Subject: Laser cell with its own sheet store

Hello,

We are a small firm that builds sheet-metal machinery to order, and expect to sell about thirty of these cells a year, each to one customer for one hall. Jobbing shops want a fibre laser sheet cutter that works through the night alone. Please design it as one cell: an enclosed cutter with two exchange tables, and a storage tower that feeds raw sheet and puts cut work away.

Sheets are steel, 3,050 x 1,525 mm, 0.8 to 25 mm thick and up to 920 kg. A pallet must take 3,000 kg. We need at least five kinds of raw sheet in store, and room to keep two cut jobs apart. Cut sheets come off with their parts still lying in the skeleton.

The laser source is 6 kW. The head should travel at 90 m/min and accelerate at 0.8 g in both directions, with parts true to 0.2 mm. The tables should change within 25 seconds. While the head cuts, the tower has four minutes to store one sheet and lay out the next.

The cell must fit a floor of 12 x 8 m under 7 m of clear height, on flat concrete without a pit. The site gives 400 V three-phase at 55 kW, air at 6 bar, and a dust collector of 3,000 m3/h with a 300 x 150 mm duct. Halls are dusty and warm up during the day.

It must be laser class 1 to EN 60825-1, with guard distances to ISO 13857. The pallet lift must not fall if a part of its drive fails.

This is a mid-priced machine. Cost matters, but a night's lost work matters more to our customers.

Regards

**Design reasoning**

**What the sheet and the stack ask for**

A 25 mm sheet weighs 3.05 x 1.525 x 0.025 x 7,850 = 913 kg, so 920 kg, or 9.0 kN, sizes everything that carries one sheet. A loaded pallet is 3,000 kg plus about 300 kg of its own. The lift's worst case is that pallet, its cradle (about 800 kg), the fork for cut work (about 500 kg) and a cut sheet on the fork: some 5.5 t, or 54 kN.

**Where the tower stands**

The cutter and its outer table take 9.65 m. A rack set at their end adds 3.87 m and makes 13.5 m, over the 12 m limit. So the rack straddles the outer table on two portals. A sheet then needs only a vertical lift between pallet and table.

Eight shelves, with pallet tops from 2,480 to 5,440 mm, serve eight pallets: six for raw sheet and two with closed decks for cut work. One raw pallet is normally on the elevator, which stands in front of the rack. Raw shelves are 380 mm apart. The two for cut work have 535 and 525 mm, because a fork must enter there.

Each pallet has seven 60 x 80 x 4 tubes. At full load they see 16.2 kN x (1.62 - 0.76) m / 165 cm3, about 85 MPa. The middle wheels carry the most, 7.8 kN each. Eight of them bear on the middle of a portal beam: 62 kN x 1.35 m / 4 / 302 cm3 = 69 MPa in 180 x 8 tube.

**Two ways to hold a sheet**

Raw sheets go by vacuum. Twelve cups of 160 mm seal on 156 mm and hold 18.3 kN at -80 kPa, twice the heaviest sheet. Cups of 120 mm would hold about 10 kN, only 1.1 times. A gauge checks for double sheets, and an air knife parts them.

Cups 744 x 420 mm apart can't hold loose parts, so cut work goes by fork: 32 fingers at 100 mm pitch, which pass midway between the slats. Thirty of them lie under the sheet. A finger of 15 x 50 mm S355 carries 301 N of it at 1.25 m from its carrier. With its own weight that makes 72 MPa.

Lowering the fingers between ribs of a pallet would work for the first sheet only; the second would trap them. Instead a toothed comb comes down between the fingers and holds the sheet while the fork withdraws. The price is a drop of 60 mm.

**Two tables at two heights**

The tables pass one above the other, 180 mm apart. Lifting each to one cutting plane would need a table lift. A head stroke of 300 mm does the same job, and reaches 15 mm below the lower slats.

One chain moves both tables in opposite directions. With two sheets they weigh about 2,500 kg and need 1.25 kN for 0.5 m/s2, plus about 0.4 kN to roll. The 2.2 kW motor gives 4.2 kN at 480 mm/s. The travel of 4.9 m takes 11 s with ramps; shutter and locks bring the change to about 16 s. An air-driven taper pin then locks the table that is cut on.

**Moving the head**

A 40 mm ball screw 3.6 m long whirls near 400 rpm. At 40 mm lead it would need 2,250 rpm for 90 m/min. Racks have no such limit, so the gantry runs on one at each side, with a motor for each.

- **X:** about 244 kg at 0.8 g needs 1.92 kN. Two motors give 2 x 8.3 N m x 5 x 0.95 / 31.8 mm, or about 2.5 kN. At 90 m/min the need is 2.9 kW, against 2.6 kW rated; the rest comes from the motors' short-time overload, as do rotors and friction.
- **Y:** about 40 kg needs 314 N, and has 355 N rated and 1,060 N at peak, which also covers rotor and friction.
- **Z:** under 10 kg hangs on a 10 mm lead screw that gives 720 N, with a brake.

The gantry stands on size 30 guides, the slide on size 25 and the head on size 20. The beam is a steel tube of 180 x 220 mm with 8 mm walls, about 120 kg with its pads. An aluminium extrusion of that size would weigh only 76 kg. But for each 10 degrees of warming it would grow 0.26 mm more than the steel bed between the rails, which is 0.17 mm across a sheet, and so miss 0.2 mm once the hall warms by 12 degrees. Only the pads welded on for rails and rack are milled.

At 100 m/min the gantry brings 339 J to its end buffers. Two of them take it in 28 mm, with 12 kN each at most.

**Lifting 54 kN without a pit**

The hoist drive stands on the floor and turns a shaft to each post. Duplex 20B chains on 17-tooth sprockets ask 27 kN x 86.4 mm = 2.3 kN m a side. An 18 mm rope on a 320 mm drum would ask about 4.5. The 11 kW motor gives 66 kN at 150 mm/s.

A centrifugal catch on each post's shaft holds 8 kN m if gear, coupling or brake fails. A 20B-2 chain breaks at about 170 kN, six times its share of the load. If one does break, the cradle hangs by one side, and its slide pads would have to take 54 x 1.86 / 0.505 = 199 kN, which they can't. A laser sensor at each post levels the cradle at the shelves.

With the fork run in, the sheet alone puts 9.0 x 1.75 / 0.505 / 2 = 15.6 kN on a guide roller, and 9.0 x 1.32 / 0.34 / 2 = 17.5 kN on each front roller of the fork. Both therefore run on 450 HB wear steel.

The other tower drives have these margins:

- **Pallet puller:** 3.4 kN, against 2.8 kN to creep over the chocks that keep a full pallet on its shelf.
- **Fork:** 5.9 kN, against about 3 kN to strip the heaviest sheet.
- **Suction winch:** 15.9 kN, against 11.3 kN for frame and sheet.

**Made thirty times a year**

Nearly everything is sawn tube and laser-cut or folded sheet, welded and painted. This needs no tooling, and lengths can change for a site. The bed's rail pads are S355, 24 mm thick, and are ground after welding so that weld distortion doesn't reach the guides.

The Y slide and the head's body are sand-cast A356 with 2 degrees of draft, milled on both sides; a solid block for the slide would lose about half its weight as chips. The 64 wheels are turned C45 on bought double-row bearings. Head, source, chiller, guides, racks, gear motors, chains, cylinders and controls are bought, but for one input and output board.

**Fume, light and lines**

Four dampers open only the zone under the head. One port of 300 x 100 mm takes the full 3,000 m3/h at 28 m/s. Slag falls into four carts that pull out to the front.

A shutter closes the tables' way while the beam is on. The gantry's fibre, water, gas and motor lines run through drag chains with a 200 mm bend. The cutter's switchgear sits in a welded box with its own door, walled off from fume and oil and cooled through a filter fan.

**Building and servicing it**

The bed is levelled first; the station is tied to it and the tables go in. Gantry and enclosure follow, then portals, suction lift, shelves and pallets. Elevator posts, hoist and cradle come next, then the top frame, fence, console, tower cabinet and cables.

Slats lift out. The duct's shield is a wearing part in three screwed pieces. An X or Y motor comes out with its pinion through the 70 mm pilot hole.

**Check against the brief**

- **Sheets, 920 kg and 3,000 kg:** met by the sums above, with about 85 MPa at most against a yield of 235 MPa. Cutting and stripping from 0.8 to 25 mm are to be tested.
- **Store:** met, with six raw pallets and two for cut work.
- **Nights alone, in dust:** not shown. Bellows cover the gantry's X and Y guides, but a first cell must run whole nights in a dusty hall before others are sold.
- **90 m/min and 0.8 g:** met by calculation. The drives reach 100 m/min, but near top speed the X motors hold 0.8 g only with their short-time overload.
- **0.2 mm:** to be tested. Beam and bed are both steel, so they grow alike as the hall warms.
- **Table change in 25 s:** met, at about 16 s.
- **Four minutes:** met by calculation. With the lower table outside, four fork strokes, four pallet strokes, the elevator up and down and the suction lift take 43 + 26 + 54 + 14 = 137 s. Ramps and vacuum are to be tested.
- **Floor and height:** met. The cell is 10.5 m long, or 11.9 m with the electrics door open; 7.0 m deep with a cart drawn out; and 6.03 m high. There is no pit.
- **55 kW:** met, as all ratings add up to about 51 kW. Motor losses use up most of the rest, but the motors don't all run at full load at once.
- **Air and dust collector:** the connections are met; suction at the cut is to be tested.
- **Laser class 1:** missed at the cart openings under the bed, which stay open and have no switch, else to be tested. Before release the space round the carts must be closed to light but still let in the dust collector's 3,000 m3/h, and drawing out a cart must cut the beam.
- **ISO 13857:** missed at the light curtains, and under the enclosure, where an opening about 290 mm high lets a person reach in to the tables and the elevator. What closes the space round the carts to light must also keep arms and legs out. The fence itself keeps the distances. The cradle's arm runs about 170 mm behind it, where 100 mm mesh, a height of 1,745 mm or a gap of 395 mm beneath would let an arm reach it. So its panels are closed sheet up to 2,500 mm, which asks for 100 mm. The gap beneath is 20 mm at the sides, which asks for 120 mm. At the rear it is 60 mm, for the cables, which asks for 850 mm, and nothing moves within 1,000 mm. But the light curtains leave 350 mm open beneath and end at 1,550 mm. A person can crawl in under them, or reach over the front one to the fork, which comes within 560 mm. Before release they must give way to longer ones that let nobody under or over.
- **Pallet lift:** missed for a broken chain, which needs a catch on each carriage before release. How it senses a slack chain, and how it grips the post under up to 54 kN, has still to be worked out. The shaft catches cover gear, coupling and brake, and are to be tested.
- **Cost:** not costed.

Three of the things called for above aren't in the model yet: the closing round the carts with its switches, the longer light curtains, and the catches on the carriages.

Four weak spots remain. Parts narrower than 85 mm can fall between the fingers, and wider ones can tip there if their centre of gravity lies within one finger pitch, 100 mm, of an edge, so both must stay on tabs. A 25 mm sheet on the lower table passes only 15 mm under the upper one, so a tipped part can jam the change. Parts whose centre of gravity lies within one slat pitch, 100 mm, of an edge must therefore stay on tabs there too. Cut sheets drop 60 mm; whether loose parts then stay in the skeleton is open, and those that don't will need tabs as well. The suction lift has a brake but no catch, so nobody may be in the cell while it works. Before anyone goes under it, it must be lowered onto a table or propped.

design.py (build123d, millimetres) builds the pieces and their assembly, and ends with product, the parts list, where each made piece names the folder of its shop programs. Its other words: bodies: what moves as one, the first standing still; joins: how the copies of a body hold; joints: a tree, each at 0 in the pose drawn; stops: copies that meet at the end of a range; couples: gears, screws, belts and cables; cables: drawn only; order: each copy with the way it comes from, and how far; show: about six seconds of the product at work; stands: false if it is held, hung or bolted down; mounted: what a wall, door or bench holds; slings: cloth or cord fast to two bodies; carries: the load of its use; yearly: how many are made in a year; spec: the ratings, loads, sizes and flows of such a product; drives: what moves each axis; tools: tool points with their payload. Part 1 of 6:

FILE: design.py
"""Fibre laser cutter for 3050 x 1525 sheet, with two exchange tables and a storage tower over the outer table."""

import functools
import math
from contextlib import contextmanager

from build123d import *

# The origin lies on the floor under the middle of the rack; the cutter stands at -x, the elevator at -y.

# ================================================================ sizes

SHEET_L, SHEET_W = 3050, 1525
WHITE, GREEN, BLACK, YELLOW = "#eef0f0 paint", "#3f9a1e paint", "#151515 paint", "#f5e600 paint"
GREY, LIGHT_GREY, BLUE, STEEL = "#7d858a paint", "#cfd1d2 paint", "#2a4a8c paint", "bright steel"

# ---- rack
POST, POST_WALL = 180, 8
POST_X, RACK_Y, LEG_Y = 1845, 710, 1230  # middles of the posts and of the portal's legs
POST_IN, POST_OUT, RACK_FACE = POST_X - POST / 2, POST_X + POST / 2, RACK_Y + POST / 2
PORTAL_Z, CAP_Z, CAP_T = 1770, 5770, 15  # underside of the portal beam, top of the rack posts, cap plates
TOP_Z = CAP_Z + 2 * CAP_T
CAP_OFF, CAP_BOLTS = 20, ((118, -70), (118, 70), (-60, 122))  # outward from the middle of a post
KNEE_Y = RACK_FACE - POST / math.sqrt(2)  # where the 45 degree knee braces leave the portal beam
KNEE_Z = PORTAL_Z - (LEG_Y - KNEE_Y)
ANCHOR_T, FOOT_Z, FOOT_T, STUD_PITCH = 25, 120, 25, 250
SHELVES = (2480, 3015, 3540, 3920, 4300, 4680, 5060, 5440)  # tops of the pallets; the last shelf is empty
COMB_SHELVES = SHELVES[1:3]
LOAD_Z = 1550  # top of a pallet at the loading level
RAIL, RAIL_PAD = ("angle", 130, 90, 12), 20
RAIL_HEEL = POST_IN - RAIL_PAD
RAIL_TOE = RAIL_HEEL - RAIL[1]
CHOCK, CHOCK_OFF = (30, 20, 1.5), 12  # the rear wheels climb it and drop in behind; from its edge to the wheel's middle
COMB_GAP, COMB_STROKE = 15, 300  # under a shelf rail, as a full pallet sags 11; down to the pallet below
REAR_X, REAR_CROSSES, REAR_RISE = 1170, (3030, 4560), 1060
TIE_X, TIE_LEVELS = 2060, (3165, 4570)
TOP_TIE_X, TOP_MID_Y, TOP_BRACE_Y = 1450, -1150, 620
LEG_TIE_Z = 320

# ---- pallets and wheels
PALLET_L, PALLET_W, PALLET_H, PALLET_END = 3170, 1580, 80, 50
PALLET_TUBES, PIN_X, PIN_HIGH = 7, 580, 240
PALLET_WHEELS = (-650, 0, 650)
HOOK_Y, HOOK_X = -930, 1550
WHEEL_D, WHEEL_FLANGE, WHEEL_GAP, WHEEL_W, BEARING_Z = 80, 96, 11, 37, 19.4  # each flange runs 2 clear of its rail
BEARING_3205 = (25, 52, 20.6)
ROLLER_D, ROLLER_W, ROLLER_COLLAR, ROLLER_BORE = 72, 29, 10, 28  # stud track roller KRE72 on its spacer ring

# ---- elevator
LIFT_Y, LIFT_POST_D = -1870, 200  # middle of the elevator posts and of the cradle
PEDESTAL_Z, PEDESTAL_T, FLANGE_T, HEAD_Z, HEAD_TOP, CHEEK_T = 460, 20, 20, 5740, 6030, 12
HOIST_Y, HOIST_Z, HOIST_TOP, HOIST_X = -1832, 350, 5870, 1862  # sprocket axes and chain planes
HOIST_D, HOIST_COUPLING_X, COUPLING_L, COUPLING_BOLTS, CATCH_L = 80, 1575, 90, 61, 95
STRIP_X, STRIP_T = 1792, 10
ELEVATOR_RANGE = (-250, 3925)
CARRIAGE_Z, CARRIAGE_ROLLERS = (1150, 1770), (1205, 1710)
ARM, ARM_Y = ("box", 120, 150, 6), (-3080, -815)
CRADLE_BEAM, CRADLE_BEAM_Z, CRADLE_BEAMS = 120, 1355, (-2640, LIFT_Y, -1074)
PILLOW_H, PILLOW_BOLTS, PAD_T = 49.2, 137, 35  # pillow blocks for a 40 shaft
SHAFT_OFF = CRADLE_BEAM / 2 + PAD_T + PILLOW_H  # from the middle of a beam to the shaft that it carries
PULLER_X, PULLER_IDLER_Y, PULLER_BEARING_X = 1490, -2950, 1440
PULLER_RANGE = (0, -LIFT_Y)
DOG_Z, DOG_T, DOG_STUD = 1438, 12, 16  # the rail of each dog, the plate on its block and the pin's seat in it
CHAIN_ARM_L, CHAIN_ARM_Y, CHAIN_HANG_X = 250, -1630, -2130  # the drag chain hangs from the left side tie, and rises behind the post
LEVEL_SENSOR, LIMIT_Y = (63, 640), LIFT_Y + 62  # beside the middle of a post and above the floor; the final limit switches

# ---- chains: pitch, roller, plate height, width, tooth width, rows
CHAIN_12B = (19.05, 12.07, 16.1, 22, 11, (0,))
CHAIN_20B = (31.75, 19.05, 26.4, 80, 18.2, (-18.2, 18.2))
HOIST_TEETH, PULLER_TEETH, FORK_TEETH, TABLE_TEETH = 17, 26, 15, 19
IDLER_HUB, IDLER_OFF, IDLER_THROW, BOSS_L = 44, 21, 15, 94
CLIP_OFF = CHAIN_12B[2] / 2 + 4.2  # from the chain's pitch line to the seat of its attachment
KEY_40, KEY_WINCH = (12, 8, 40, 5), (12, 8, 63, 5)  # DIN 6885: width, height, length, depth in the shaft
KEY_COUPLING, KEY_HOIST = (22, 14, 80, 9), (22, 14, 125, 9)
CYLINDER, CYLINDER_SLIDE, CYLINDER_END = (50, 40), (60, 90, 55), 20  # guided rodless cylinders: barrel, carriage, end caps

# ---- fork
FINGERS, FINGER_PITCH, FINGER_T, FINGER_H, FINGER_Z, FINGER_TIP = 32, 100, 15, 50, 980, 780
CARRIER_L, CARRIER_Y, CARRIER_Z, CARRIER_T = 3220, (-1400, -1250), (870, 1125), 8
TRACK, TRACK_X, TRACK_LINER = ("channel", 109, 48, 12), 1330, 6
TRACK_Z = CRADLE_BEAM_Z - CRADLE_BEAM / 2 - TRACK[1] / 2
TROLLEY_ROLLERS, FORK_RANGE = (-1320, -980), (-1840, 0)
FORK_CHAIN_X, FORK_IDLER_Y, FORK_ANCHOR_Y, FORK_BEARING_X = TRACK_X - BOSS_L - IDLER_OFF, -3084, -1170, 1140

# ---- suction lift
LIFT_BEAM_Y, LIFT_BEAM_Z = 730, 2160
WINCH_X, WINCH_BEAM_X, WINCH_BEAM_Z, LINE_X, DRUM_D, SHEAVE_D, LINE_D = -450, 1100, 2110, 1200, 160, 100, 6
SUCTION_X, SUCTION_Y, SUCTION_Z, SUCTION_L = 45, 650, 1935, 3030
RIB_PITCH, RIBS, CUP_OFF, CUP_ROWS, CUP_Z = 372, 9, SUCTION_X, (-420, 0, 420), 1800
CUP_D = 160
MAST, MAST_Y, MAST_ROLLERS = ("channel", 85, 42, 6), 870, (2000, 2270)
SUCTION_RANGE = (-960, 25)

# ---- tables and outer station
TABLE_X, TABLE_L, TABLE_TOP, TABLE_DROP, TABLE_TRAVEL = -215, 3510, 1020, 180, 4900
TABLE_WHEELS = (-1220, -740, 740, 1220)
UPPER_Y, LOWER_Y, GIRDER_W = 990, 815, 50  # outer faces of the tables' girders
UPPER_GIRDER, LOWER_GIRDER = (680, 940), (600, 760)
UPPER_RAIL_Z, LOWER_RAIL_Z, RAIL_BAR, RAIL_OFF, RAIL_START = 675, 600, 30, 35, -6500  # RAIL_OFF: from a girder to the middle of its rail
SLATS, SLAT_MIDDLE, SLAT_H, SLAT_W, SLAT_TEETH, SLAT_STRIPS = 33, 115, 96, 1520, 38, (-600, 0, 600)
DECK_TUBES, DECK_DEEP, STRIP_H, SLOT_DEEP, SLAT_NOTCH, FLAG_X, FLAG_H = 5, 120, 68, 18, 6, -850, 25
TABLE_CHAIN_Y, TABLE_CHAIN_Z, TABLE_SPROCKETS, TABLE_TIE_X, TABLE_MOTOR_Y = 900, 702, (-7020, -1200), -1340, 720
STATION_X, STATION_Y, STATION_FRAMES, STATION_FEET = (-2100, 1530), 1068, (-2030, -1200, -270, 660, 1460), (-1400, 850)
LEG_COVERS, STATION_SEAM, COVER_Z, TRIM_H = (-1500, 885), -200, (215, 596), 35
CROSS_TOP, UNDER_Z, FOOT_PAD_T = 490, 150, 30  # top of the cross members, underside of bed and station
LOCK, LOCK_PIN, LOCK_STROKE, LOCK_GAP, LOCK_STAND = (56, 85), 20, 25, 10, (60, 150)  # index cylinders under the girders of the table that is cut on

# ---- bed and gantry, above the skirt
BED_X, BED_Y, BED_TUBE, BED_TOP, BED_WALL = (-7320, -2103), 1145, 160, 1050, 12
BED_FRAMES, BED_FEET = (-7157, -6200, -5320, -4435, -3530, -2593), (-7157, -5320, -3530, -2593)
BED_OUT = BED_Y + BED_TUBE / 2 + BED_WALL
PAD_X, PAD_W, PAD_Z = (-6900, -2292), 150, 1074
CARTS, CART, CASTOR_H, CASTORS = (-6640, -5760, -4880, -3990), (700, 2400, 165), 125, (177, 900)
GRIP_Z = 63  # room for fingers under a cart's grip
HOOD_Y, HOOD_H, SHIELD_X, SHIELD_T = (-755, 425), 200, (-6520, -3310), 4  # slag hoods over the cross tubes, and the shield over the duct
DUCT_X, DUCT_Y, DUCT, DUCT_PORT, OUTLET_X, OUTLET_END = (-6800, -2850), 640, (200, 157), (300, 100), -3050, 1700  # for 3000 m3/h
# profile rails: rail width, rail height, hole pitch, screw, counterbore depth, height, block width, block length, block holes along and across, their depth
GUIDE_30, GUIDE_25, GUIDE_20 = (28, 26, 80, 8, 12, 45, 60, 97.4, 40, 40, 10), (23, 22, 60, 6, 9, 40, 48, 84, 35, 35, 8), (20, 17.5, 60, 5, 8.5, 30, 44, 77.5, 36, 32, 6)
BLOCK_GRIP = {8: 16.5, 6: 8.5, 5: 6.5}  # what the counterbores leave over the blocks: a stock screw engages a diameter and doesn't bottom
PINION_D, RACK_W, RACK_H, RACK_PITCH = 63.66, 22, 24, 125  # module 2, 30 helical teeth; racks to their pitch line
GANTRY_X, X_RANGE, Y_RANGE, Z_RANGE = -4656, (-1535, 1635), (-805, 805), (-280, 20)  # to the buffers: past a sheet that lies anywhere on its pallet, and 15 past the lower slats
REDUCER_PILOT, REDUCER_BOLTS = 70, 43  # the pinion, 67.7 over its tips, passes the pilot's hole
X_RAIL_Y, X_PINION, X_BLOCKS = 1185, (170, 1134), (-160, 280)
FOOT_X, FOOT_Y, GANTRY_FOOT_T = (-215, 335), (1040, 1240), 25
BEAM_W, BEAM_H, BEAM_L, BEAM_PAD, BEAM_WALL = 180, 220, 2400, 3, 8
BEAM_Z = PAD_Z + GUIDE_30[5] + GANTRY_FOOT_T
Y_RAILS, Y_BLOCKS, Y_PINION_X, Y_BELLOWS_END, Y_BRACKET_Z = (BEAM_Z + 40, BEAM_Z + 180), (-108, 108), -6, 1060, 1400
SLIDE_W, SLIDE_Z, SLIDE_FLOOR, SLIDE_PAD, SLIDE_RIB, COVER_U = 296, (1122, 1730), 14, 18, 48, 133
Z_RAIL_U, Z_BLOCKS, Z_LEAD, NUT_Z, NUT_FLANGE = 62, (1460, 1570), 10, (1540, 1597), 13
BODY_W, BODY_Z, BODY_FLOOR, BODY_T = 190, (1275, 1610), 14, 26
NOZZLE_Z, HEAD_HOLES, HEAD_DOWELS, HEAD_MOUNT, HEAD_BEAM, HEAD_L = 1105, (102, 87), (90, 75), 245, 57, 408.5
DRAFT = 2
Y_CHAIN_LOOP = -540  # the Y drag chain is 2510 long, and needs 2435 at the front buffer
X_CHAIN_START, X_CHAIN_END, X_CHAIN_LOOP, CHAIN_BEND, TROUGH_END = -5100, 276, 1150, 200, -2700  # drag chains, at the fibre's least radius

# ---- enclosure
CASE_X, CASE_Y, CASE_Z, SKIN = (-8120, -2060), (-1430, 1560), (300, 2300), 2
TUBE, BAYS, LINTEL_Z, OUTRIGGERS_Z, SEAT_T = 60, 5, 1100, (420, 950), 15
FRAME_Y = (CASE_Y[0] + 1.5 * TUBE, CASE_Y[1] - SKIN - TUBE / 2)
SEAMS = (-7060, -5965, -4645, -3045)  # cabin, inner door, outer door, fixed panel, portal
WAIST_Z, DOOR_Z, FACING_Z, FACING_T = 760, 742, (1012, 2102), 4
WINDOW, WINDOW_Z, WINDOWS_X, DOOR_STRIP_X = (440, 195), 1560, (-6430, -5290), -6870
OUTER_DOOR_Y, DOOR_TRAVEL, DOOR_GUIDE_H, SLIDER_L = -1478, (1000, 1300), 37, 900
HANDLE_Z, HANDLE_L, HANDLES_X = 1555, 850, (-7030, -5925)
SCREEN_X, SCREEN_Z, MONITOR_X, MONITOR_Z, MONITOR_TILT = -7655, 1516, -7695, 1936, 14
SHELF_X, SHELF_Z = (-8030, -7310), 1016
LAMP_X, LAMP_Z = -2576, 2184
VENT_X, VENT_LEVELS, VENT = -7617, (990, 1078, 1161), (255, 30)
HATCH_X, HATCH_Z, HATCH_LOCK = (-8050, -7480), (365, 1010), (-7550, 676)
TRIM_W, TRIM_OUT, TRIM_TOPS = 64, 12, (240, 310)
SKIRT_SEAM, SKIRT_Z, END_FACING = -5242, (316, 740), (-1113, 1240)
PANEL_Z, PANEL_W, PANEL_OFF = (700, 1900), 1340, 150  # mounting plate of the electrics
SHUTTER_Y, SHUTTER_TOP, SHUTTER_LIFT, SHUTTER_T = 800, 1250, 590, 3  # the gate in the tables' way

# ---- fence, console and cabinet
FENCE_H, FENCE_POST, FENCE_LOW, FENCE_LIFT, FENCE_TUBE = 2540, 70, 20, 40, 20  # FENCE_LIFT: the rear panels stand so much higher, over the cables
FENCE_LEFT, FENCE_RIGHT, FENCE_FRONT, FENCE_PITCH = -1905, 2250, -3800, 1580
FENCE_REAR, REAR_BAY, REAR_BAYS = 2080, 1790, (-875, 1105)
GUARD_X = -2325  # a sheet from the left fence's last post to the enclosure
CONSOLE, CONSOLE_H, CONSOLE_W, CONSOLE_D, CONSOLE_LIP, CONSOLE_SLOPE = (-2280, -2370), 1000, 380, 280, 60, 35
CABINET, CABINET_AT = (545, 400, 1640), (-1375, 2600)
SOURCE_AT, CHILLER_AT = (-5200, 2500), (-6400, 2500)


# ================================================================ stock shapes

X, Y, Z = Vector(1, 0, 0), Vector(0, 1, 0), Vector(0, 0, 1)
BOTH = (-1, 1)
ABOVE = (Align.CENTER, Align.CENTER, Align.MIN)
BELOW = (Align.CENTER, Align.CENTER, Align.MAX)


def extent(ends):
    return ends[1] - ends[0]


def mid(ends):
    return (ends[0] + ends[1]) / 2


def row(pitch, count, middle=0):
    """Evenly spaced places about a middle."""
    return [middle + (k - (count - 1) / 2) * pitch for k in range(count)]


def from_stock(shape, *stock):
    """Notes on a shape the sizes that the shop starts from."""
    shape.stock = stock
    return shape


def bar(section, length, mitres=(0, 0)):
    """A sawn length along z, about its middle. Sections: box, rect, round, pipe, angle, channel."""
    kind, w, h, wall = (*section, 0, 0)[:4]
    with BuildPart() as part:
        with BuildSketch():
            if kind == "box":
                RectangleRounded(w, h, 2 * wall)
                RectangleRounded(w - 2 * wall, h - 2 * wall, wall, mode=Mode.SUBTRACT)
            elif kind == "rect":
                Rectangle(w, h)
            elif kind == "angle":
                Polygon((0, 0), (w, 0), (w, wall), (wall, wall), (wall, h), (0, h), align=None)
            elif kind == "channel":
                Rectangle(w, h, align=(Align.CENTER, Align.MIN))
                with Locations((0, wall)):
                    Rectangle(w - 2 * wall, h, align=(Align.CENTER, Align.MIN), mode=Mode.SUBTRACT)
            else:
                Circle(w / 2)
                if kind == "pipe":
                    Circle(w / 2 - h, mode=Mode.SUBTRACT)
        extrude(amount=length / 2 + (2 * w if any(mitres) else 0), both=True)
        if any(mitres):
            for end, mitre in zip(BOTH, mitres):
                split(bisect_by=Plane((0, 0, end * length / 2), z_dir=(end * math.tan(math.radians(mitre)), 0, -end)))
    return from_stock(part.part, (kind, w, h, wall), length, mitres)


def plate(outline, t, holes=(), windows=(), corner=0):
    """A flat piece about z = 0. outline: (w, h), a diameter or corner points; holes: (x, y, d); windows: (x, y, w, h)."""
    with BuildPart() as part:
        with BuildSketch() as flat_pattern:
            if isinstance(outline, list):
                with BuildLine():
                    Polyline(*outline, close=True)
                make_face()
            elif isinstance(outline, tuple):
                Rectangle(*outline)
            else:
                Circle(outline / 2)
            if corner:
                fillet(flat_pattern.vertices(), corner)
            for d in sorted({hole[2] for hole in holes}):
                with Locations(*[hole[:2] for hole in holes if hole[2] == d]):
                    Circle(d / 2, mode=Mode.SUBTRACT)
            for size in sorted({window[2:] for window in windows}):
                with Locations(*[window[:2] for window in windows if window[2:] == size]):
                    Rectangle(*size, mode=Mode.SUBTRACT)
        extrude(amount=t / 2, both=True)
    return part.part


def folded(path, width, t):
    """Sheet folded along a path of its left face, so that the metal lies to the right; its width runs along z, about the middle."""
    points = [Vector(p) for p in path]
    runs = [(b - a).normalized() for a, b in zip(points, points[1:])]
    rights = [run.cross(Z) for run in runs]
    others = [p + (a + b) * (t / (1 + a.dot(b))) for p, a, b in zip(points, rights[:1] + rights, rights + rights[-1:])]
    radius = t if t < 3 else 1.5 * t
    with BuildPart() as part:
        with BuildSketch() as profile:
            with BuildLine():
                Polyline(*points, *reversed(others), close=True)
            make_face()
            for k in range(1, len(points) - 1):
                inner, outer = (points[k], others[k]) if runs[k - 1].cross(runs[k]).Z > 0 else (others[k], points[k])
                fillet(profile.vertices().sort_by_distance(inner)[0], radius)
                fillet(profile.vertices().sort_by_distance(outer)[0], radius + t)
        extrude(amount=width / 2, both=True)
    return part.part


def tray(w, h, depth, t, windows=(), holes=()):
    """A panel with its four edges folded back: the outer face lies on z = 0, the flanges reach z = -depth."""
    notch = 2 * t + 0.5 if t < 3 else 2.5 * t + 0.5
    with BuildPart() as part:
        for span, other, plane in ((w, h, Plane.XZ), (h, w, Plane.YZ)):
            add(plane * folded([(-span / 2, -depth), (-span / 2, 0), (span / 2, 0), (span / 2, -depth)], other - 2 * notch, t))
        for x, y, *size in windows:
            with Locations((x, y)):
                Box(*size, 3 * t, mode=Mode.SUBTRACT)
        for x, y, d in holes:
            with Locations((x, y)):
                Cylinder(d / 2, 3 * t, mode=Mode.SUBTRACT)
    return part.part


def turned(outside, bore=(), edge=0.5):
    """A round piece along z from 0. outside, bore: (diameter, length) steps; both ends are chamfered."""
    def flank(steps, lead):
        points, z = [], 0
        for d, length in steps:
            points += [(d / 2, z), (d / 2, z + length)]
            z += length
        (first, _), (last, _) = points[0], points[-1]
        return [(first + lead, 0), (first, edge), *points[1:-1], (last, z - edge), (last + lead, z)] if edge else points
    outer = flank(outside, -edge)
    with BuildPart() as part:
        with BuildSketch(Plane.XZ):
            with BuildLine():
                Polyline(*outer, *(reversed(flank(bore, edge)) if bore else [(0, outer[-1][1]), (0, 0)]), close=True)
            make_face()
        revolve(axis=Axis.Z)
    return from_stock(part.part, outside, bore, edge)


def block(x, y, z, corner=0, mode=Mode.ADD):
    """Adds a box between these limits to the part that is being built; corner rounds its edges along z."""
    with BuildSketch(Plane.XY.offset(z[0]), mode=Mode.PRIVATE) as outline:
        with Locations((sum(x) / 2, sum(y) / 2)):
            RectangleRounded(x[1] - x[0], y[1] - y[0], corner) if corner else Rectangle(x[1] - x[0], y[1] - y[0])
    extrude(outline.sketch, amount=z[1] - z[0], mode=mode)


def barrel(d, start, end, mode=Mode.ADD):
    """Adds a cylinder between two points to the part that is being built."""
    run = Vector(end) - Vector(start)
    with Locations(Plane(start, z_dir=run)):
        Cylinder(d / 2, run.length, align=ABOVE, mode=mode)


# ================================================================ parts list, screws and order of assembly

PIECES, SHAPES, PLACES, HOLES = {}, {}, {}, {}
BODIES, JOINS, ORDER, MOUNTED = {"frame": []}, [], [], []
JOINTS, STOPS, COUPLES, DRIVES, SLINGS, CABLES = [], [], [], [], [], []
NOW = {"body": "frame", "steps": ORDER, "place": Location(), "last": None}

PITCH = {3: 0.5, 4: 0.7, 5: 0.8, 6: 1, 8: 1.25, 10: 1.5, 12: 1.75, 16: 2, 20: 2.5, 24: 3}
TAP_DRILL = {3: 2.5, 4: 3.3, 5: 4.2, 6: 5, 8: 6.8, 10: 8.5, 12: 10.2, 16: 14, 20: 17.5, 24: 21}
CLEARANCE = {3: 3.4, 4: 4.5, 5: 5.5, 6: 6.6, 8: 9, 10: 11, 12: 13.5, 16: 17.5, 20: 22, 24: 25}
LENGTHS = {"Cap screw": {3: (6,), 5: (12, 16), 6: (16, 25, 50), 8: (25,), 10: (25,), 16: (110,)}, "Button screw": {5: (10, 16), 6: (16,)}, "Bolt": {12: (30,), 16: (30, 40, 60, 100)}}  # all that the cell uses
CAP_HEAD = {3: (5.5, 2.5), 4: (7, 3), 5: (8.5, 4), 6: (10, 5), 8: (13, 6), 10: (16, 8), 12: (18, 10), 16: (24, 14)}  # head, key
HEXAGON = {4: (7, 2.8, 3.2), 5: (8, 3.5, 4.7), 6: (10, 4, 5.2), 8: (13, 5.3, 6.8), 10: (16, 6.4, 8.4), 12: (18, 7.5, 10.8), 16: (24, 10, 14.8), 20: (30, 12.5, 18), 24: (36, 15, 21.5)}  # flats, head, nut
BUTTON_HEAD = {5: (9.5, 2.75, 3), 6: (10.5, 3.3, 4)}  # head, height, key
RIVET_NUT = {5: (7, 10, 5.5)}  # hole, length once set, thread
STANDARDS = {"Cap screw": "ISO4762", "Bolt": "ISO4017", "Button screw": "ISO7380"}


def piece(name, model, entry):
    """Enters a piece in the parts list. Its function builds the model, then the holes of the screws that pass it or go into it."""
    @functools.cache
    def make():
        with BuildPart() as part:
            add(model())
            if HOLES[name]:
                add([screw_hole(hole) for hole in HOLES[name].values()], mode=Mode.SUBTRACT)
        return part.part
    make.name, make.blank = name, model
    PIECES[name], SHAPES[name], PLACES[name], HOLES[name] = entry, make, [], {}
    return make


def made(finish, material="mild steel S235", **more):
    return lambda model: piece(model.__name__[5:].replace("_", " ").capitalize(), model, {"folder": model.__name__[5:], "material": material, "finish": finish, **more})


def bought(sold_as, finish, grams, material="steel", **more):
    return lambda model: piece(model.__name__[5:].replace("_", " ").capitalize(), model, {"bought": sold_as, "material": material, "finish": finish, "grams": grams, **more})


def screw_hole(hole):
    """One hole: plain, or tapped at its major diameter with the tap drill's run-on and point if it is blind."""
    radius, depth = hole["d"] / 2, hole["depth"]
    floor = [(radius, depth), (0, depth)]
    if "drilled" in hole:
        core = TAP_DRILL[hole["d"]] / 2
        floor = [(radius, depth), (core, depth), (core, hole["drilled"]), (0, hole["drilled"] + 0.6 * core)]
    with BuildPart() as tool:
        with BuildSketch(Plane.XZ):
            Polygon((0, 0), (radius, 0), *floor, align=None)
        revolve(axis=Axis.Z)
    return Plane(hole["at"], z_dir=hole["along"]) * tool.part


def screw_model(kind, d, length):
    with BuildPart() as part:
        Cylinder(d / 2, length, align=BELOW)
        if kind == "Bolt":
            with BuildSketch():
                RegularPolygon(HEXAGON[d][0] / 2, 6, major_radius=False)
            extrude(amount=HEXAGON[d][1])
        else:
            head, high, key = BUTTON_HEAD[d] if kind == "Button screw" else (CAP_HEAD[d][0], d, CAP_HEAD[d][1])
            if kind == "Button screw":
                Cone(head / 2, 0.3 * head, high, align=ABOVE)
            else:
                Cylinder(head / 2, high, align=ABOVE)
            with BuildSketch(Plane.XY.offset(high)):
                RegularPolygon(key / 2, 6, major_radius=False)
            extrude(amount=-0.55 * high, mode=Mode.SUBTRACT)
    return part.part


def nut_model(d):
    with BuildPart() as part:
        with BuildSketch():
            RegularPolygon(HEXAGON[d][0] / 2, 6, major_radius=False)
            Circle(d / 2, mode=Mode.SUBTRACT)
        extrude(amount=HEXAGON[d][2])
    return part.part


@functools.cache
def screw(kind, d, length):
    return piece(f"{kind} M{d}x{length}", lambda: screw_model(kind, d, length), {"bought": f"{STANDARDS[kind]} M{d}x{length}"})


@functools.cache
def nut(d):
    return piece(f"Nut M{d}", lambda: nut_model(d), {"bought": f"ISO4032 M{d}"})


@functools.cache
def rivet_nut(d):
    hole, length, thread = RIVET_NUT[d]
    threads = [{"male": False, "d": d, "pitch": PITCH[d], "from": [0, 0, thread - length], "to": [0, 0, -length]}]
    return piece(f"Rivet nut M{d}", lambda: Pos(0, 0, -length) * turned([(hole, length)], [(d, thread), (1.15 * d, length - thread)], 0),
                 {"bought": f"blind rivet nut M{d}, reduced head, steel", "material": "steel", "finish": "zinc steel", "grams": round(d ** 3 / 70, 1), "threads": threads})


def facing(point, z_dir, x_dir=None):
    """A place with the piece's z, and if it matters its x, along these directions."""
    return Location(Plane(point, x_dir=x_dir if x_dir is not None else Y if abs(z_dir.X) > 0.9 else X, z_dir=z_dir))


def level(x, y, z, turn=0):
    """A plate lies flat, a bar stands upright."""
    return Location((x, y, z), (0, 0, turn))


def front(x, y, z):
    """A plate faces the front, a bar runs across the cell; the piece's y points up."""
    return facing((x, y, z), -Y, X)


def side(x, y, z):
    """A plate faces the side, a bar runs along the cell; the piece's y points up."""
    return facing((x, y, z), X, Y)


def spot(place, *point):
    return (place * Location(Vector(*point))).position


def heading(place, direction):
    return spot(place, direction) - place.position


def listed(vector):
    return [round(v, 4) + 0.0 for v in vector]


@contextmanager
def setting(**changes):
    before = {key: NOW[key] for key in changes}
    NOW.update(changes, last=None)
    yield
    NOW.update(before, last=None)


def within(place):
    """What follows is placed in these coordinates."""
    return setting(place=NOW["place"] * place)


def moving(body):
    """What follows belongs to this body."""
    BODIES.setdefault(body, [])
    return setting(body=body)


def approach(way, travel):
    if isinstance(way, list):
        return {"path": [listed(heading(NOW["place"], move)) for move in way]}
    return {"from": listed(heading(NOW["place"], way)), "travel": travel or 100}


@contextmanager
def aside(group, way=Z, travel=None):
    """What follows is built aside, then put in as one."""
    steps = []
    with setting(steps=steps):
        yield
    NOW["steps"] += [{"group": group, "steps": steps}, {"put": [f"@{group}"], **approach(way, travel)}]


def put(make, place, way=Z, travel=None, along=False, in_place=None, mounted=False, **joins):
    """Places a copy and gives its name. way: where it comes from; along: it goes in with the copy before it; joins: weld=[...], press=... and so on."""
    PLACES[make.name].append(NOW["place"] * place)
    copy = f"{make.name}-{len(PLACES[make.name])}"
    BODIES[NOW["body"]].append(copy)
    step = {"in_place": in_place} if in_place else approach(way, travel)
    if along or NOW["last"] == (make.name, step):
        NOW["steps"][-1]["put"].append(copy)
    else:
        NOW["steps"].append({"put": [copy], **step})
    NOW["last"] = (make.name, step)
    for how, others in joins.items():
        JOINS.extend([copy, other, how] for other in ([others] if isinstance(others, str) else others))
    if mounted:
        MOUNTED.append(copy)
    return copy


def drill(copy, point, direction, d, depth, **more):
    """Adds a hole to the piece of this copy, from a point of the assembly; every copy of the piece gets it."""
    name, _, number = copy.rpartition("-")
    back = PLACES[name][int(number) - 1].inverse() * NOW["place"]
    at, along = spot(back, point), heading(back, direction)
    key = (*(round(v, 1) + 0.0 for v in at + along * (depth / 2)), *(round(abs(v), 2) for v in along), d)
    for other, hole in list(HOLES[name].items()):  # of two that start alike, the deeper stays
        if hole["d"] == d and (Vector(hole["at"]) - at).length < 0.05 and Vector(hole["along"]).dot(along) > 0.99:
            if hole["depth"] >= depth:
                return
            del HOLES[name][other]
    HOLES[name].setdefault(key, {"at": listed(at), "along": listed(along), "d": d, "depth": depth, **more})


def tap(copy, point, direction, d, engaged, stock, pitch=None):
    """A tapped hole for a thread that goes so far in; stock: the metal that is there."""
    pitch = pitch or PITCH[d]
    depth = math.ceil(engaged + 1.5 * pitch)
    drilled = math.ceil(depth + 2 * pitch)
    if "bought" in PIECES[copy.rpartition("-")[0]]:
        drill(copy, point, direction, d, min(depth, stock), pitch=pitch)
    elif drilled + 0.5 * d + 1 > stock:
        drill(copy, point, direction, d, stock, pitch=pitch)
    else:
        drill(copy, point, direction, d, depth, pitch=pitch, drilled=drilled)


def set_rivet_nuts(d, points, way, wall, covers):
    """Sets them in a thin wall, at the step before the first of the copies that cover them."""
    def brings(step):
        return any(copy in covers for copy in step.get("put", ())) or any(brings(inner) for inner in step.get("steps", ()))
    steps, before = [], next(k for k, step in enumerate(NOW["steps"]) if brings(step))
    with setting(steps=steps):
        for point in points:
            drill(wall[0], point + way * 0.1, -way, RIVET_NUT[d][0], wall[1] + 0.2)
            put(rivet_nut(d), facing(point, way), way, RIVET_NUT[d][1] + 2, crimp=wall[0])
    NOW["steps"][before:before] = steps


def fasten(kind, d, points, way, through, into=None, sunk=0, travel=None, deep=1.75, path=None):
    """Screws whose heads face that way at these points of the outer face. through: {copy: thickness}; into: (copy, thickness), or nuts.
    sunk: the depth of a counterbore. Each engages one diameter at least, and up to deep where there is a choice; a wall that is thinner gets rivet nuts. Screws on moving parts go in with threadlocker."""
    grip, points = sum(through.values()) - sunk, [Vector(p) for p in points]
    thin = into is not None and into[1] < d
    engaged = HEXAGON[d][2] + PITCH[d] if into is None else RIVET_NUT[d][1] if thin else d
    length = min(v for v in LENGTHS[kind][d] if v >= grip + engaged)
    if thin:
        set_rivet_nuts(d, [point - way * grip for point in points], way, into, through)
    elif into:
        length = max(v for v in LENGTHS[kind][d] if v <= max(length, grip + min(into[1] - 0.5, deep * d)))
    for point in points:
        put(screw(kind, d, length), facing(point - way * sunk, way), path or way, travel or length + sunk + 10)
        if sunk:
            drill(next(iter(through)), point, -way, CAP_HEAD[d][0] + 1, sunk, counterbore=True)
        for copy, thickness in through.items():
            drill(copy, point, -way, CLEARANCE[d], thickness)
            point = point - way * thickness
        if into and not thin:
            tap(into[0], point, -way, d, length - grip, into[1])
    if into is None:
        for point in points:
            put(nut(d), facing(point - way * (grip + sunk), -way), -way, length - grip + 2)


def grid(centre, u, v=None):
    """The points of a bolt pattern: centre, plus and minus u, plus and minus v."""
    return [Vector(centre) + u * a + (v * b if v is not None else Vector()) for a in BOTH for b in (BOTH if v is not None else (0,))]


def circle(centre, u, v, count, start=0):
    """The points of a bolt circle with the radii u and v."""
    return [Vector(centre) + u * math.cos(a) + v * math.sin(a) for a in (math.radians(start + 360 * k / count) for k in range(count))]


def joint(name, kind, on, at, axis, travel=None, **more):
    """The body of this name moves on another."""
    JOINTS.append({"name": name, "type": kind, "on": on, "moves": name, "at": listed(spot(NOW["place"], at)), "axis": listed(heading(NOW["place"], axis)), **({"range": list(travel)} if travel else {}), **more})


def stop(name, at, *between):
    STOPS.append({"joint": name, "at": at, "between": list(between)})


def cable(d, finish, *through):
    """through: (body, point) or (body, point, direction)."""
    CABLES.append({"d": d, "finish": finish, "through": [[body, *(listed(v) for v in rest)] for body, *rest in through]})


def copies(name):
    return [place * SHAPES[name]() for place in PLACES[name]]


def parts_list():
    """The pieces that are used, with the threads that screws go into."""
    entries = {}
    for name, entry in PIECES.items():
        threads = entry.get("threads", []) + [{"male": False, "d": hole["d"], "pitch": hole["pitch"], "from": hole["at"], "to": listed(Vector(hole["at"]) + Vector(hole["along"]) * hole["depth"])} for hole in HOLES[name].values() if "pitch" in hole]
        if PLACES[name]:
            entries[name] = {**entry, **({"threads": threads} if threads else {})}
    return entries


# ================================================================ parts that several axes share

def pitch_radius(chain, teeth):
    return chain[0] / 2 / math.sin(math.pi / teeth)


def keyway(d, key, start, end):
    """Cuts a hub's keyway along +x."""
    block((0, d / 2 + key[1] - key[3] + 0.3), (-key[0] / 2, key[0] / 2), (start, end), mode=Mode.SUBTRACT)


def keyed_hub(outside, bore, key, edge):
    """A turned piece from z = 0 with a keyway through its bore."""
    length = sum(step[1] for step in outside)
    with BuildPart() as part:
        add(turned(outside, [(bore, length)], edge))
        keyway(round(bore), key, 0, length)
    return from_stock(part.part, outside, [(bore, length)], edge, key)


def keyed_shaft(d, length, *seats):
    """Bright bar from z = 0, with round-ended key seats on its +x side; seats: (z, key)."""
    with BuildPart() as part:
        Cylinder(d / 2, length, align=ABOVE)
        for z, key in seats:
            with BuildSketch(Plane.YZ.offset(d / 2)):
                with Locations((0, z)):
                    SlotOverall(key[2], key[0], rotation=90)
            extrude(amount=-key[3], mode=Mode.SUBTRACT)
    return from_stock(part.part, ("round", d, 0, 0), length, (0, 0), seats)


def key_model(key):
    with BuildPart() as part:
        with BuildSketch(Plane.YZ):
            SlotOverall(key[2], key[0], rotation=90)
        extrude(amount=key[1])
    return part.part


def sprocket(chain, teeth, bore, hub=None, key=None):
    """The rows of teeth lie about z = 0; hub: diameter, from, to."""
    pitch, roller, _, _, width, rows = chain
    radius = pitch_radius(chain, teeth)
    with BuildPart() as part:
        with BuildSketch(*[Plane.XY.offset(z) for z in rows]):
            Circle(radius + 0.22 * pitch)
            with PolarLocations(radius + 0.38 * pitch - roller / 2, teeth):
                Circle(0.38 * pitch, mode=Mode.SUBTRACT)
        extrude(amount=width / 2, both=True)
        if hub:
            barrel(hub[0], (0, 0, hub[1]), (0, 0, hub[2]))
        barrel(bore, (0, 0, -100), (0, 0, 100), Mode.SUBTRACT)
        if key:
            keyway(bore, key, -100, 100)
    return part.part


def chain_loop(chain, teeth, span):
    """A roller chain round two equal sprockets on the x axis; its links are one band"""
    pitch, _, high, width, tooth, rows = chain
    radius = pitch_radius(chain, teeth)
    with BuildPart() as part:
        with BuildSketch():
            SlotCenterToCenter(span, 2 * radius + high)
            SlotCenterToCenter(span, 2 * radius - high, mode=Mode.SUBTRACT)
        extrude(amount=width / 2, both=True)
        with BuildSketch(*[Plane.XY.offset(z) for z in rows]):
            SlotCenterToCenter(span, 2 * radius + 0.44 * pitch + 0.3)
        extrude(amount=tooth / 2 + 0.4, both=True, mode=Mode.SUBTRACT)
    return part.part


def attachment(chain, width, length, t):
    """Attachment links: the chain runs along x on the origin, and the wings lie under it."""
    high, wide = chain[2] / 2 + 0.2, chain[3] / 2 + 0.2
    with BuildPart() as part:
        block((-length / 2, length / 2), (-width / 2, width / 2), (-high - t, -high))
        for s in BOTH:
            block((-length / 2, length / 2), sorted((s * wide, s * (wide + 2.5))), (-high, high))
    return part.part


def gear_motor(half, offset, width, length):
    """A parallel-shaft gear motor with brake: the output lies on z, the motor points to -z at x = offset."""
    with BuildPart() as part:
        block((-half, offset + half), (-half, half), (-width / 2, width / 2), corner=half / 3)
        barrel(2 * half - 8, (offset, 0, -width / 2), (offset, 0, -0.7 * length))
        barrel(2 * half - 1, (offset, 0, -0.7 * length), (offset, 0, -length))  # brake and fan cowl
        block((offset, offset + half + 35), (-45, 45), (-0.6 * length, -0.6 * length + 90), corner=6)  # terminal box
        barrel(60.2, (0, 0, -width / 2), (0, 0, width / 2), Mode.SUBTRACT)
    return part.part


def hollow_output(d, bore, width, key):
    with BuildPart() as part:
        barrel(d, (0, 0, -width / 2), (0, 0, width / 2))
        barrel(bore - 0.05, (0, 0, -width / 2), (0, 0, width / 2), Mode.SUBTRACT)
        keyway(bore, key, -width / 2, width / 2)
    return part.part


def ring(bore, d, start, end):
    with BuildPart() as part:
        barrel(d, (0, 0, start), (0, 0, end))
        barrel(bore, (0, 0, start), (0, 0, end), Mode.SUBTRACT)
    return part.part


def device(w, h, deep, ears=12):
    """A boxed unit on its mounting plate: z = 0 is its back, and its ears stand out at both ends of y."""
    with BuildPart() as part:
        block((-w / 2, w / 2), (-h / 2, h / 2), (0, deep), corner=3)
        block((-w / 2, w / 2), (-h / 2 - ears - 3, h / 2 + ears + 3), (0, 4), corner=3)
    return part.part


def mount_device(make, place, h, on, kind="Cap screw"):
    """Screws a boxed unit to a plate; on: (copy, thickness)."""
    with within(place):
        unit = put(make, Location())
        fasten(kind, 5, grid((0, 0, 4), Y * (h / 2 + 8)), Z, {unit: 4}, on)
    return unit


def stud(d, length, start=0, pitch=None):
    return [{"male": True, "d": d, "pitch": pitch or PITCH[d], "from": [0, 0, -start], "to": [0, 0, -length]}]


def hexagon(flats, start, end):
    """Adds a hexagon along z to the part that is being built."""
    with BuildSketch(Plane.XY.offset(start), mode=Mode.PRIVATE) as outline:
        RegularPolygon(flats / 2, 6, major_radius=False)
    extrude(outline.sketch, amount=end - start)


@made(STEEL, "steel C45")
def make_wheel():
    return turned([(WHEEL_FLANGE, 7), (WHEEL_D, WHEEL_W - 7)], [(BEARING_3205[1] - 0.03, BEARING_Z + BEARING_3205[2] - WHEEL_GAP), (44, 8)])


@made(STEEL, "structural steel S355")
def make_axle():
    """Spigot, collar, journal for a 3205 and groove for a DIN 471 circlip."""
    return turned([(25, GIRDER_W), (32, BEARING_Z), (25, BEARING_3205[2]), (23.9, 1.3), (25, 4)])


@bought("double-row angular contact ball bearing 3205 2RS, 25 x 52 x 20.6, static rating 15 kN", STEEL, 180, "bearing steel")
def make_wheel_bearing():
    """The middle wheel of a full pallet carries 7.8 kN."""
    return ring(*BEARING_3205[:2], 0, BEARING_3205[2])


@bought("shaft circlip DIN 471 25 x 1.2, groove 23.9 x 1.3", "blackened steel", 2, "spring steel", flexible=True)
def make_circlip():
    return plate(30.5, 1.2, holes=[(0, 0, 23.9)], windows=[(14, 0, 8, 3)])


@made(BLACK)
def make_wheel_stop():
    return bar(("rect", RAIL_BAR, RAIL_BAR), 55)


@bought("stud track roller KRE72, sealed, with 1 mm eccentric collar and spacer ring", "blackened steel", 1080, threads=stud(24, 41, 16, 1.5))
def make_track_roller():
    """The eccentric sets the running play, and the ring, picked at assembly, the side play."""
    with BuildPart() as part:
        barrel(24, (0, 0, -41), (0, 0, 0))
        barrel(ROLLER_BORE - 0.05, (0, 0, -13.5), (0, 0, 0))  # h9
        barrel(44, (0, 0, 0), (0, 0, ROLLER_COLLAR))
        barrel(ROLLER_D, (0, 0, ROLLER_COLLAR), (0, 0, ROLLER_COLLAR + ROLLER_W))
    return part.part


@bought("thin nut M24 x 1.5, ISO 8675", "zinc steel", 55, threads=[{"male": False, "d": 24, "pitch": 1.5, "from": [0, 0, 0], "to": [0, 0, 12]}])
def make_roller_nut():
    with BuildPart() as part:
        hexagon(36, 0, 12)
        barrel(24, (0, 0, 0), (0, 0, 12), Mode.SUBTRACT)
    return part.part


@bought("rubber buffer 50 x 50 with M10 stud", "black rubber", 150, "rubber", threads=stud(10, 14))
def make_buffer():
    with BuildPart() as part:
        barrel(10, (0, 0, -14), (0, 0, 0))
        barrel(50, (0, 0, 0), (0, 0, 50))
    return part.part


@bought("inductive proximity switch M12 x 1, range 8, 24 V NPN, with lock nut", "nickel", 25, "brass", threads=stud(12, 26, pitch=1))
def make_proximity_switch():
    with BuildPart() as part:
        barrel(12, (0, 0, -26), (0, 0, 0))
        hexagon(17, 0, 4)
        barrel(11, (0, 0, 4), (0, 0, 25))
    return part.part


@made(GREY)
def make_switch_bracket():
    return plate((40, 50), 12)


@bought("weld stud M6 with serrated washer and nut, for an earth lug", "copper", 10)
def make_earth_stud():
    with BuildPart() as part:
        barrel(12, (0, 0, 0), (0, 0, 3))
        hexagon(10, 3, 8)
        barrel(6, (0, 0, 8), (0, 0, 12))
    return part.part


@functools.cache
def parallel_key(key):
    width, high, length, _ = key
    return piece(f"Key {width}x{length}", lambda: key_model(key), {"bought": f"parallel key DIN6885 A {width} x {high} x {length}", "material": "steel", "finish": STEEL, "grams": round(0.0075 * width * high * length)})


@functools.cache
def tube_plug(w, h, wall):
    def model():
        with BuildPart() as part:
            block((-w / 2, w / 2), (-h / 2, h / 2), (0, 2), corner=2 * wall)
            for inset, mode in ((wall - 0.04, Mode.ADD), (wall + 2, Mode.SUBTRACT)):
                block((inset - w / 2, w / 2 - inset), (inset - h / 2, h / 2 - inset), (-12, 0), corner=max(2 * wall - inset, 0.5), mode=mode)
        return part.part
    return piece(f"Tube plug {w:g}x{h:g}", model, {"bought": f"ribbed plug for tube {w:g} x {h:g} x {wall:g}", "material": "polyethylene", "finish": "black plastic", "grams": round(w * h / 500 + (w + h) / 25, 1)})


def plug_ends(tubes, *ends):
    """Closes these ends (-1, 1) of box sections that are all of one piece."""
    name = tubes[0].rpartition("-")[0]
    (_, *section), length = SHAPES[name].blank().stock[:2]
    for tube in tubes:
        for end in ends:
            place = NOW["place"].inverse() * PLACES[name][int(tube.rpartition("-")[2]) - 1] * facing((0, 0, end * length / 2), Z * end, X)
            put(tube_plug(*section), place, heading(place, Z), 14, press=tube)


@functools.cache
def set_screw(d, length):
    return piece(f"Set screw M{d}x{length}", lambda: turned([(d, length)], edge=d / 12).translate((0, 0, -length)), {"bought": f"ISO4026 M{d}x{length}"})


@functools.cache
def floor_anchor(d, thickness):
    def model():
        with BuildPart() as part:
            barrel(d, (0, 0, -thickness), (0, 0, 1.5 * d))
            barrel(1.9 * d, (0, 0, 0), (0, 0, 0.15 * d))
            hexagon(HEXAGON[d][0], 0.15 * d, 0.15 * d + HEXAGON[d][2])
        return part.part
    return piece(f"Anchor bolt M{d}x{thickness}", model, {"bought": f"anchor bolt M{d} for concrete, with washer and nut, for a plate of {thickness}", "material": "steel", "finish": "zinc steel", "grams": round(d ** 3 / 34)})


def anchor(copy, points, d, thickness):
    for point in points:
        drill(copy, point, -Z, CLEARANCE[d], thickness)
        put(floor_anchor(d, thickness), Location(point), travel=thickness + 5, rests=copy)


PILLOW = "cast plummer housing with insert ball bearing for a 40 shaft, centre height 49.2"


@bought(PILLOW, BLUE, 1700, "cast iron")
def make_pillow_block():
    """The shaft lies on z, the foot at +y."""
    with BuildPart() as part:
        block((-92, 92), (PILLOW_H - 18, PILLOW_H), (-27, 27))
        barrel(97, (0, 0, -17.5), (0, 0, 17.5))
        barrel(52, (0, 0, -30), (0, 0, 31), Mode.SUBTRACT)
    return part.part


@bought(PILLOW, STEEL, 300)
def make_pillow_ring():
    return ring(40, 51.8, -30.2, 19)


@made(WHITE)
def make_bearing_pad():
    return bar(("rect", 60, PAD_T), 190)


@made(WHITE)
def make_idler_boss():
    return bar(("round", 50), BOSS_L)


@bought("attachment links 12B K2", "blackened steel", 110)
def make_chain_attachment():
    return attachment(CHAIN_12B, 60, 38, 4)


IDLER = "idler sprocket 12B-1 with sealed ball bearing on an eccentric hub, teeth as its driver"


@bought(IDLER, STEEL, 870)
def make_idler_hub():
    """It is turned about its bolt to tension the chain: 30 in all, where a pair of links makes 19."""
    return turned([(60, IDLER_HUB)])


def idler(name, chain_teeth):
    return piece(f"{name} idler", lambda: sprocket(CHAIN_12B, chain_teeth, 60.2), {"bought": IDLER, "material": "steel", "finish": "blackened steel", "grams": round(2.4 * chain_teeth ** 2 - 240)})


def driver(name, chain_teeth):
    return piece(f"{name} sprocket", lambda: sprocket(CHAIN_12B, chain_teeth, 40, (72, 5, 40), KEY_40), {"bought": f"sprocket 12B-1, {chain_teeth} teeth, bore 40, keyway 12", "material": "steel", "finish": "blackened steel", "grams": round(2.4 * chain_teeth ** 2 + 650)})


def chain_of(name, chain, chain_teeth, span):
    links = 2 * round((2 * span / chain[0] + chain_teeth) / 2)
    size, grams = ("20B-2, duplex", 7.4) if chain is CHAIN_20B else ("12B-1, simplex", 1.15)
    return piece(f"{name} chain", lambda: chain_loop(chain, chain_teeth, span), {"bought": f"roller chain {size}, {links} pitches", "material": "steel", "finish": "blackened steel", "grams": round(links * chain[0] * grams)})


RODLESS = "rodless air cylinder 32, made to its stroke, with ball guide, end cushions, pilot check valve and two reed switches"


def guided_cylinder(name, stroke):
    """A rodless air cylinder along y with its back on z = 0; its carriage stands on the origin and runs toward +y."""
    (wide, high), ends = CYLINDER, (-CYLINDER_SLIDE[1] / 2, CYLINDER_SLIDE[1] / 2 + stroke)

    def case():
        with BuildPart() as part:
            block((-wide / 2, wide / 2), (ends[0] - 3, ends[1] + 3), (0, high), corner=2)
            for half, z in ((10, high), (wide / 2, 4)):  # end caps and their feet
                block((-half, half), (ends[0] - CYLINDER_END, ends[1] + CYLINDER_END), (0, z), corner=2)
            block((-16, 16), ends, (7, 32), mode=Mode.SUBTRACT)  # bore
            block((-5, 5), ends, (32, high), mode=Mode.SUBTRACT)  # slit
        return part.part
    return piece(f"{name} cylinder", case, {"bought": RODLESS, "material": "aluminium", "finish": "aluminium", "grams": 900 + 4 * stroke}), stroke


@bought(RODLESS, "aluminium", 600, "aluminium")
def make_cylinder_carriage():
    table_w, table_l, top = CYLINDER_SLIDE
    with BuildPart() as part:
        for half, z in ((15.95, (7.05, 31.95)), (4.95, (31.95, CYLINDER[1] + 0.2)), (table_w / 2, (CYLINDER[1] + 0.2, top))):
            block((-half, half), (-table_l / 2, table_l / 2), z)
    return part.part


def fit_cylinder(parts, place, body, on):
    """Screws it on by its end caps; on: (copy, thickness). Gives the cylinder and its carriage."""
    case, stroke = parts
    with within(place):
        fixed = put(case, Location())
        with moving(body):
            slide = put(make_cylinder_carriage, Location(), along=True)
        fasten("Cap screw", 5, grid((0, stroke / 2, 4), X * 18, Y * (stroke + CYLINDER_SLIDE[1] + CYLINDER_END + 4) / 2), Z, {fixed: 4}, on, travel=55)
    return fixed, slide


def ride_cylinders(name, travel, cylinders, carried):
    """Screws a body to the carriages of two upright cylinders. cylinders: (place, cylinder, carriage); carried: (copy, thickness) for each."""
    with moving(name):
        for (place, _, slide), (copy, thickness) in zip(cylinders, carried):
            with within(place):
                fasten("Cap screw", 6, grid((0, 0, CYLINDER_SLIDE[2] + thickness), X * 18, Y * 25), Z, {copy: thickness}, (slide, 14.8), deep=2.5)
    place, fixed, slide = cylinders[0]
    joint(name, "slide", "frame", place.position, Z, travel)
    for end in travel:
        stop(name, end, slide, fixed)
    # Two pistons of 32 at 6 bar give 960 N; the check valves hold it up without air.
    DRIVES.append({"joint": name, "by": [fixed, slide], "rated": 960, "peak": 960, "speed": 300})


def weld_axles(member, points, out):
    """Stub axles through a box section, whose outer face holds these points."""
    for point in points:
        drill(member, point, -out, 25.2, GIRDER_W)
    return [put(make_axle, facing(Vector(point) - out * GIRDER_W, out), out, weld=member) for point in points]


def fit_wheels(axles):
    """Bearing, wheel and circlip on each axle."""
    seats = [NOW["place"].inverse() * PLACES["Axle"][int(axle.rpartition("-")[2]) - 1] * Pos(0, 0, GIRDER_W) for axle in axles]
    bearings = [put(make_wheel_bearing, seat * Pos(0, 0, BEARING_Z), heading(seat, Z), 30, press=axle) for seat, axle in zip(seats, axles)]
    wheels = [put(make_wheel, seat * Pos(0, 0, WHEEL_GAP), heading(seat, Z), 40, press=bearing) for seat, bearing in zip(seats, bearings)]
    for seat, axle in zip(seats, axles):
        put(make_circlip, seat * Pos(0, 0, BEARING_Z + BEARING_3205[2] + 0.65), heading(seat, Z), 20, snap=axle)
    return wheels


def screw_in(make, into, point, way, stock, **more):
    """A bought part with a threaded stud."""
    thread = PIECES[make.name]["threads"][0]
    tap(into, point, -way, thread["d"], -thread["to"][2], stock, thread["pitch"])
    return put(make, facing(point, way), way, 40, **more)


def fit_rollers(seats):
    """Track rollers with their nuts; seats: (a plate 20 thick, a point of its face, the way that it looks)."""
    rollers = [put(make_track_roller, facing(point, way), way, 45) for _, point, way in seats]
    for carrier, point, way in seats:
        drill(carrier, point, -way, ROLLER_BORE, 20, bored=True)
        put(make_roller_nut, facing(point - way * 20, -way), -way, 25)
    return rollers


def fit_key(key, d, place, z, shaft):
    return put(parallel_key(key), place * Pos(d / 2 - key[3], 0, z), heading(place, X), 20, press=shaft)


def lock(hub, place, z, d, outside, length, thread=8):
    """A set screw through a hub onto its shaft."""
    with within(place):
        tap(hub, (0, outside / 2, z), -Y, thread, outside, (outside - d) / 2 + 1)
        put(set_screw(thread, length), facing((0, d / 2 + length, z), Y), Y, (outside - d) / 2 + 3)


def mount_idler(make, body, on, point, way, into):
    """Bolts an idler to a face; its wheel is a body of its own."""
    hub = put(make_idler_hub, facing(point, way, Z), way)
    with moving(body):
        wheel = put(make, facing(Vector(point) + way * IDLER_OFF, way), along=True)
    fasten("Bolt", 16, [Vector(point) + way * IDLER_HUB + Z * IDLER_THROW], way, {hub: IDLER_HUB}, into, deep=1)
    joint(body, "hinge", on, Vector(point) + way * IDLER_OFF, way)
    return wheel

def line_shaft(body, on, motor, output, halves, ends, bearings, wheel, pads, torque, way, overhang=0, key=KEY_40):
    """A shaft-mounted gear motor, two half shafts in pillow blocks and a wheel on each. The shaft lies on z and the pads at +y.
    ends, bearings: distances from the motor, toward -z and +z; torque: the plate that holds the motor, and the points of its screws."""
    wheels, blocks = [], []
    with aside(body, way, 300):
        case = put(motor, Location())
        with moving(body):
            hollow = put(output, Location(), along=True)
        for s, half, end, seat in zip(BOTH, halves, ends, bearings):
            outward = facing((0, 0, 0), Z * s, X)
            with moving(body), aside(f"{body} half {s:+}", Z * s, 120):
                shaft = put(half, outward * Pos(0, 0, 2), press=hollow)
                fit_key(key, 40, outward, 7 + key[2] / 2, shaft)
            blocks.append(put(make_pillow_block, Pos(0, 0, s * seat), Z * s, 250))
            with moving(body):
                insert = put(make_pillow_ring, Pos(0, 0, s * seat), along=True)
                lock(insert, Pos(0, 0, s * seat) * Rot(0, 0, 180), -24, 40, 51.8, 8)
                fit_key(key, 40, outward, end + 40 - key[2] / 2, shaft)
                wheels.append(put(wheel, outward * Pos(0, 0, end - overhang), Z * s, 150))
                lock(wheels[-1], outward, end + 22, 40, 72, 16)
    for s, seat, housing, pad in zip(BOTH, bearings, blocks, pads):
        fasten("Bolt", 12, grid((0, PILLOW_H - 18, s * seat), X * PILLOW_BOLTS / 2), -Y, {housing: 18}, (pad, PAD_T), deep=1.25)
    fasten("Cap screw", 10, torque[1], Z, {torque[0]: 12}, (case, 18))
    joint(body, "hinge", on, (0, 0, 0), Z)
    return case, hollow, wheels


def pulls(wheel, slide, on, rim, clip, wheel_leads=False):
    """A chain pulls a slide: rim is where the run leaves the driving sprocket, clip is where it is tied to the slide."""
    hinge, track = (next(j for j in JOINTS if j["name"] == name) for name in (wheel, slide))
    rim, clip = Vector(rim), Vector(clip)
    mm_a_degree = math.radians(Vector(hinge["axis"]).cross(rim - Vector(hinge["at"])).dot(Vector(track["axis"])))
    COUPLES.append({"follows": slide, "drive": wheel, "cable": True, "ratio": mm_a_degree} if wheel_leads else {"follows": wheel, "drive": slide, "cable": True, "ratio": 1 / mm_a_degree})
    run = (clip - rim).normalized()
    cable(6, "blackened steel", (wheel, rim + run * 35), (on, rim + run * 90), (slide, clip))


def half_shaft(end, key=KEY_40):
    """Reaches from inside the gear motor to 5 past the hub of a wheel whose teeth lie at end."""
    return keyed_shaft(40, end + 43, (5 + key[2] / 2, key), (end + 38 - key[2] / 2, key))


def home_switch(on, target, out, looks):
    """A proximity switch that looks at a point 30 out from a face, with a gap of 4 that its thread sets. Gives what screws it into its tab."""
    seat = Vector(target) - looks * 30
    tab = put(make_switch_bracket, facing(seat + looks * 6 - out * 5, looks, out.cross(looks)), out, weld=on)
    return lambda: screw_in(make_proximity_switch, tab, seat, -looks, 12)


# ================================================================ bed, station and tables: pieces

BED_L, BED_MIDDLE, BED_BOX = BED_X[1] - BED_X[0], sum(BED_X) / 2, ("box", BED_TUBE, BED_TUBE, 10)
BED_LOW, BED_IN = CROSS_TOP - BED_TUBE, BED_Y - BED_TUBE / 2
BED_RAIL_L, STATION_L = BED_X[1] - RAIL_START, STATION_X[1] - STATION_X[0]
LEDGE_Z = UPPER_RAIL_Z - RAIL_BAR
RAIL_BOX = ("box", 50, LOWER_RAIL_Z - RAIL_BAR - CROSS_TOP, 5)
TABLE_RADIUS = pitch_radius(CHAIN_12B, TABLE_TEETH)
TOW_OFF = round(TABLE_RADIUS + CLIP_OFF + 0.1, 1)  # from the sprockets' axes to the tow plates
OUTLET, OUTLET_Z, DUCT_T = ("box", 150, 300, 4), 215, 3
DAMPERS_X, DAMPER_L, DAMPER_Z = [x + 100 for x in CARTS], 420, CROSS_TOP + 80
BED_EARTH = (BED_FRAMES[0] - BED_TUBE / 2, 0, CROSS_TOP - BED_TUBE / 2)
TABLE_HOMES = [(TABLE_X - travel + FLAG_X, RAIL_BOX[1] / 2 + 30 - LOWER_Y - RAIL_OFF, LOWER_GIRDER[0] - FLAG_H) for travel in (TABLE_TRAVEL, 0)]  # the lower table's flag at both ends
LOCK_X, THRESHOLD_X = BED_FRAMES[3] + (BED_TUBE + LOCK_STAND[0]) / 2, BED_X[1] - BED_TUBE / 2  # the shutter closes on the last cross tube
LOCKS = {"lower table lock": (LOWER_Y - GIRDER_W / 2, LOWER_GIRDER[0]), "upper table lock": (GIRDER_W / 2 - UPPER_Y, UPPER_GIRDER[0])}  # middle and underside of the girder
TABLES_FREE = {"shutter": SHUTTER_LIFT, "lower table lock": -LOCK_STROKE}
BIG_MOTOR = (95, 170, 160, 520)
TABLE_GEAR = "shaft-mounted gear motor 2.2 kW, 18:1, with spring brake and encoder, hollow shaft 40"


@made(BLACK)
def make_bed_sill():
    return bar(BED_BOX, BED_L)


@made(BLACK)
def make_bed_girder():
    return bar(("box", BED_TUBE, 200, 12), BED_L)


@made(BLACK)
def make_bed_upright():
    return bar(BED_BOX, BED_TOP - 200 - CROSS_TOP)


@made(BLACK)
def make_bed_stub():
    return bar(BED_BOX, BED_LOW - UNDER_Z)


@made(BLACK)
def make_bed_cross_tube():
    return bar(BED_BOX, 2 * BED_IN)


@made("dark steel")
def make_slag_hood():
    """It straddles a cross tube, parts two zones of the extraction, and sheds slag into the carts on both sides."""
    leg = BED_TUBE / 2 + DUCT_T
    return folded([(-leg, -50), (-leg, 10), (0, HOOD_H), (leg, 10), (leg, -50)], extent(HOOD_Y), DUCT_T)


@made("dark steel")
def make_slag_chute():
    """It ends the last zone, and leads the slag from the sheet's end back into the last cart."""
    leg = BED_TUBE / 2 + DUCT_T
    return folded([(-leg, -70), (-leg, 10), (HOOD_H, HOOD_H)], extent(HOOD_Y), DUCT_T)


@made("dark steel")
def make_duct_shield():
    """A wearing part: it keeps beam and slag off the duct, the dampers and their lines."""
    back = DUCT[0] / 2 + SHIELD_T
    return folded([(HOOD_Y[1] - DUCT_Y, DUCT[1] + 8), (back, HOOD_H), (back, 110)], extent(SHIELD_X) / 3 - 2, SHIELD_T)


@made(BLACK)
def make_lock_stand():
    """Welded to the side of a cross tube, below its table's girder."""
    return bar(("rect", LOCK_STAND[0], LOCK_STAND[0]), LOCK_STAND[1])


INDEX_CYLINDER = "index cylinder 32 x 25 with a guided, hardened taper pin 20 and two reed switches"
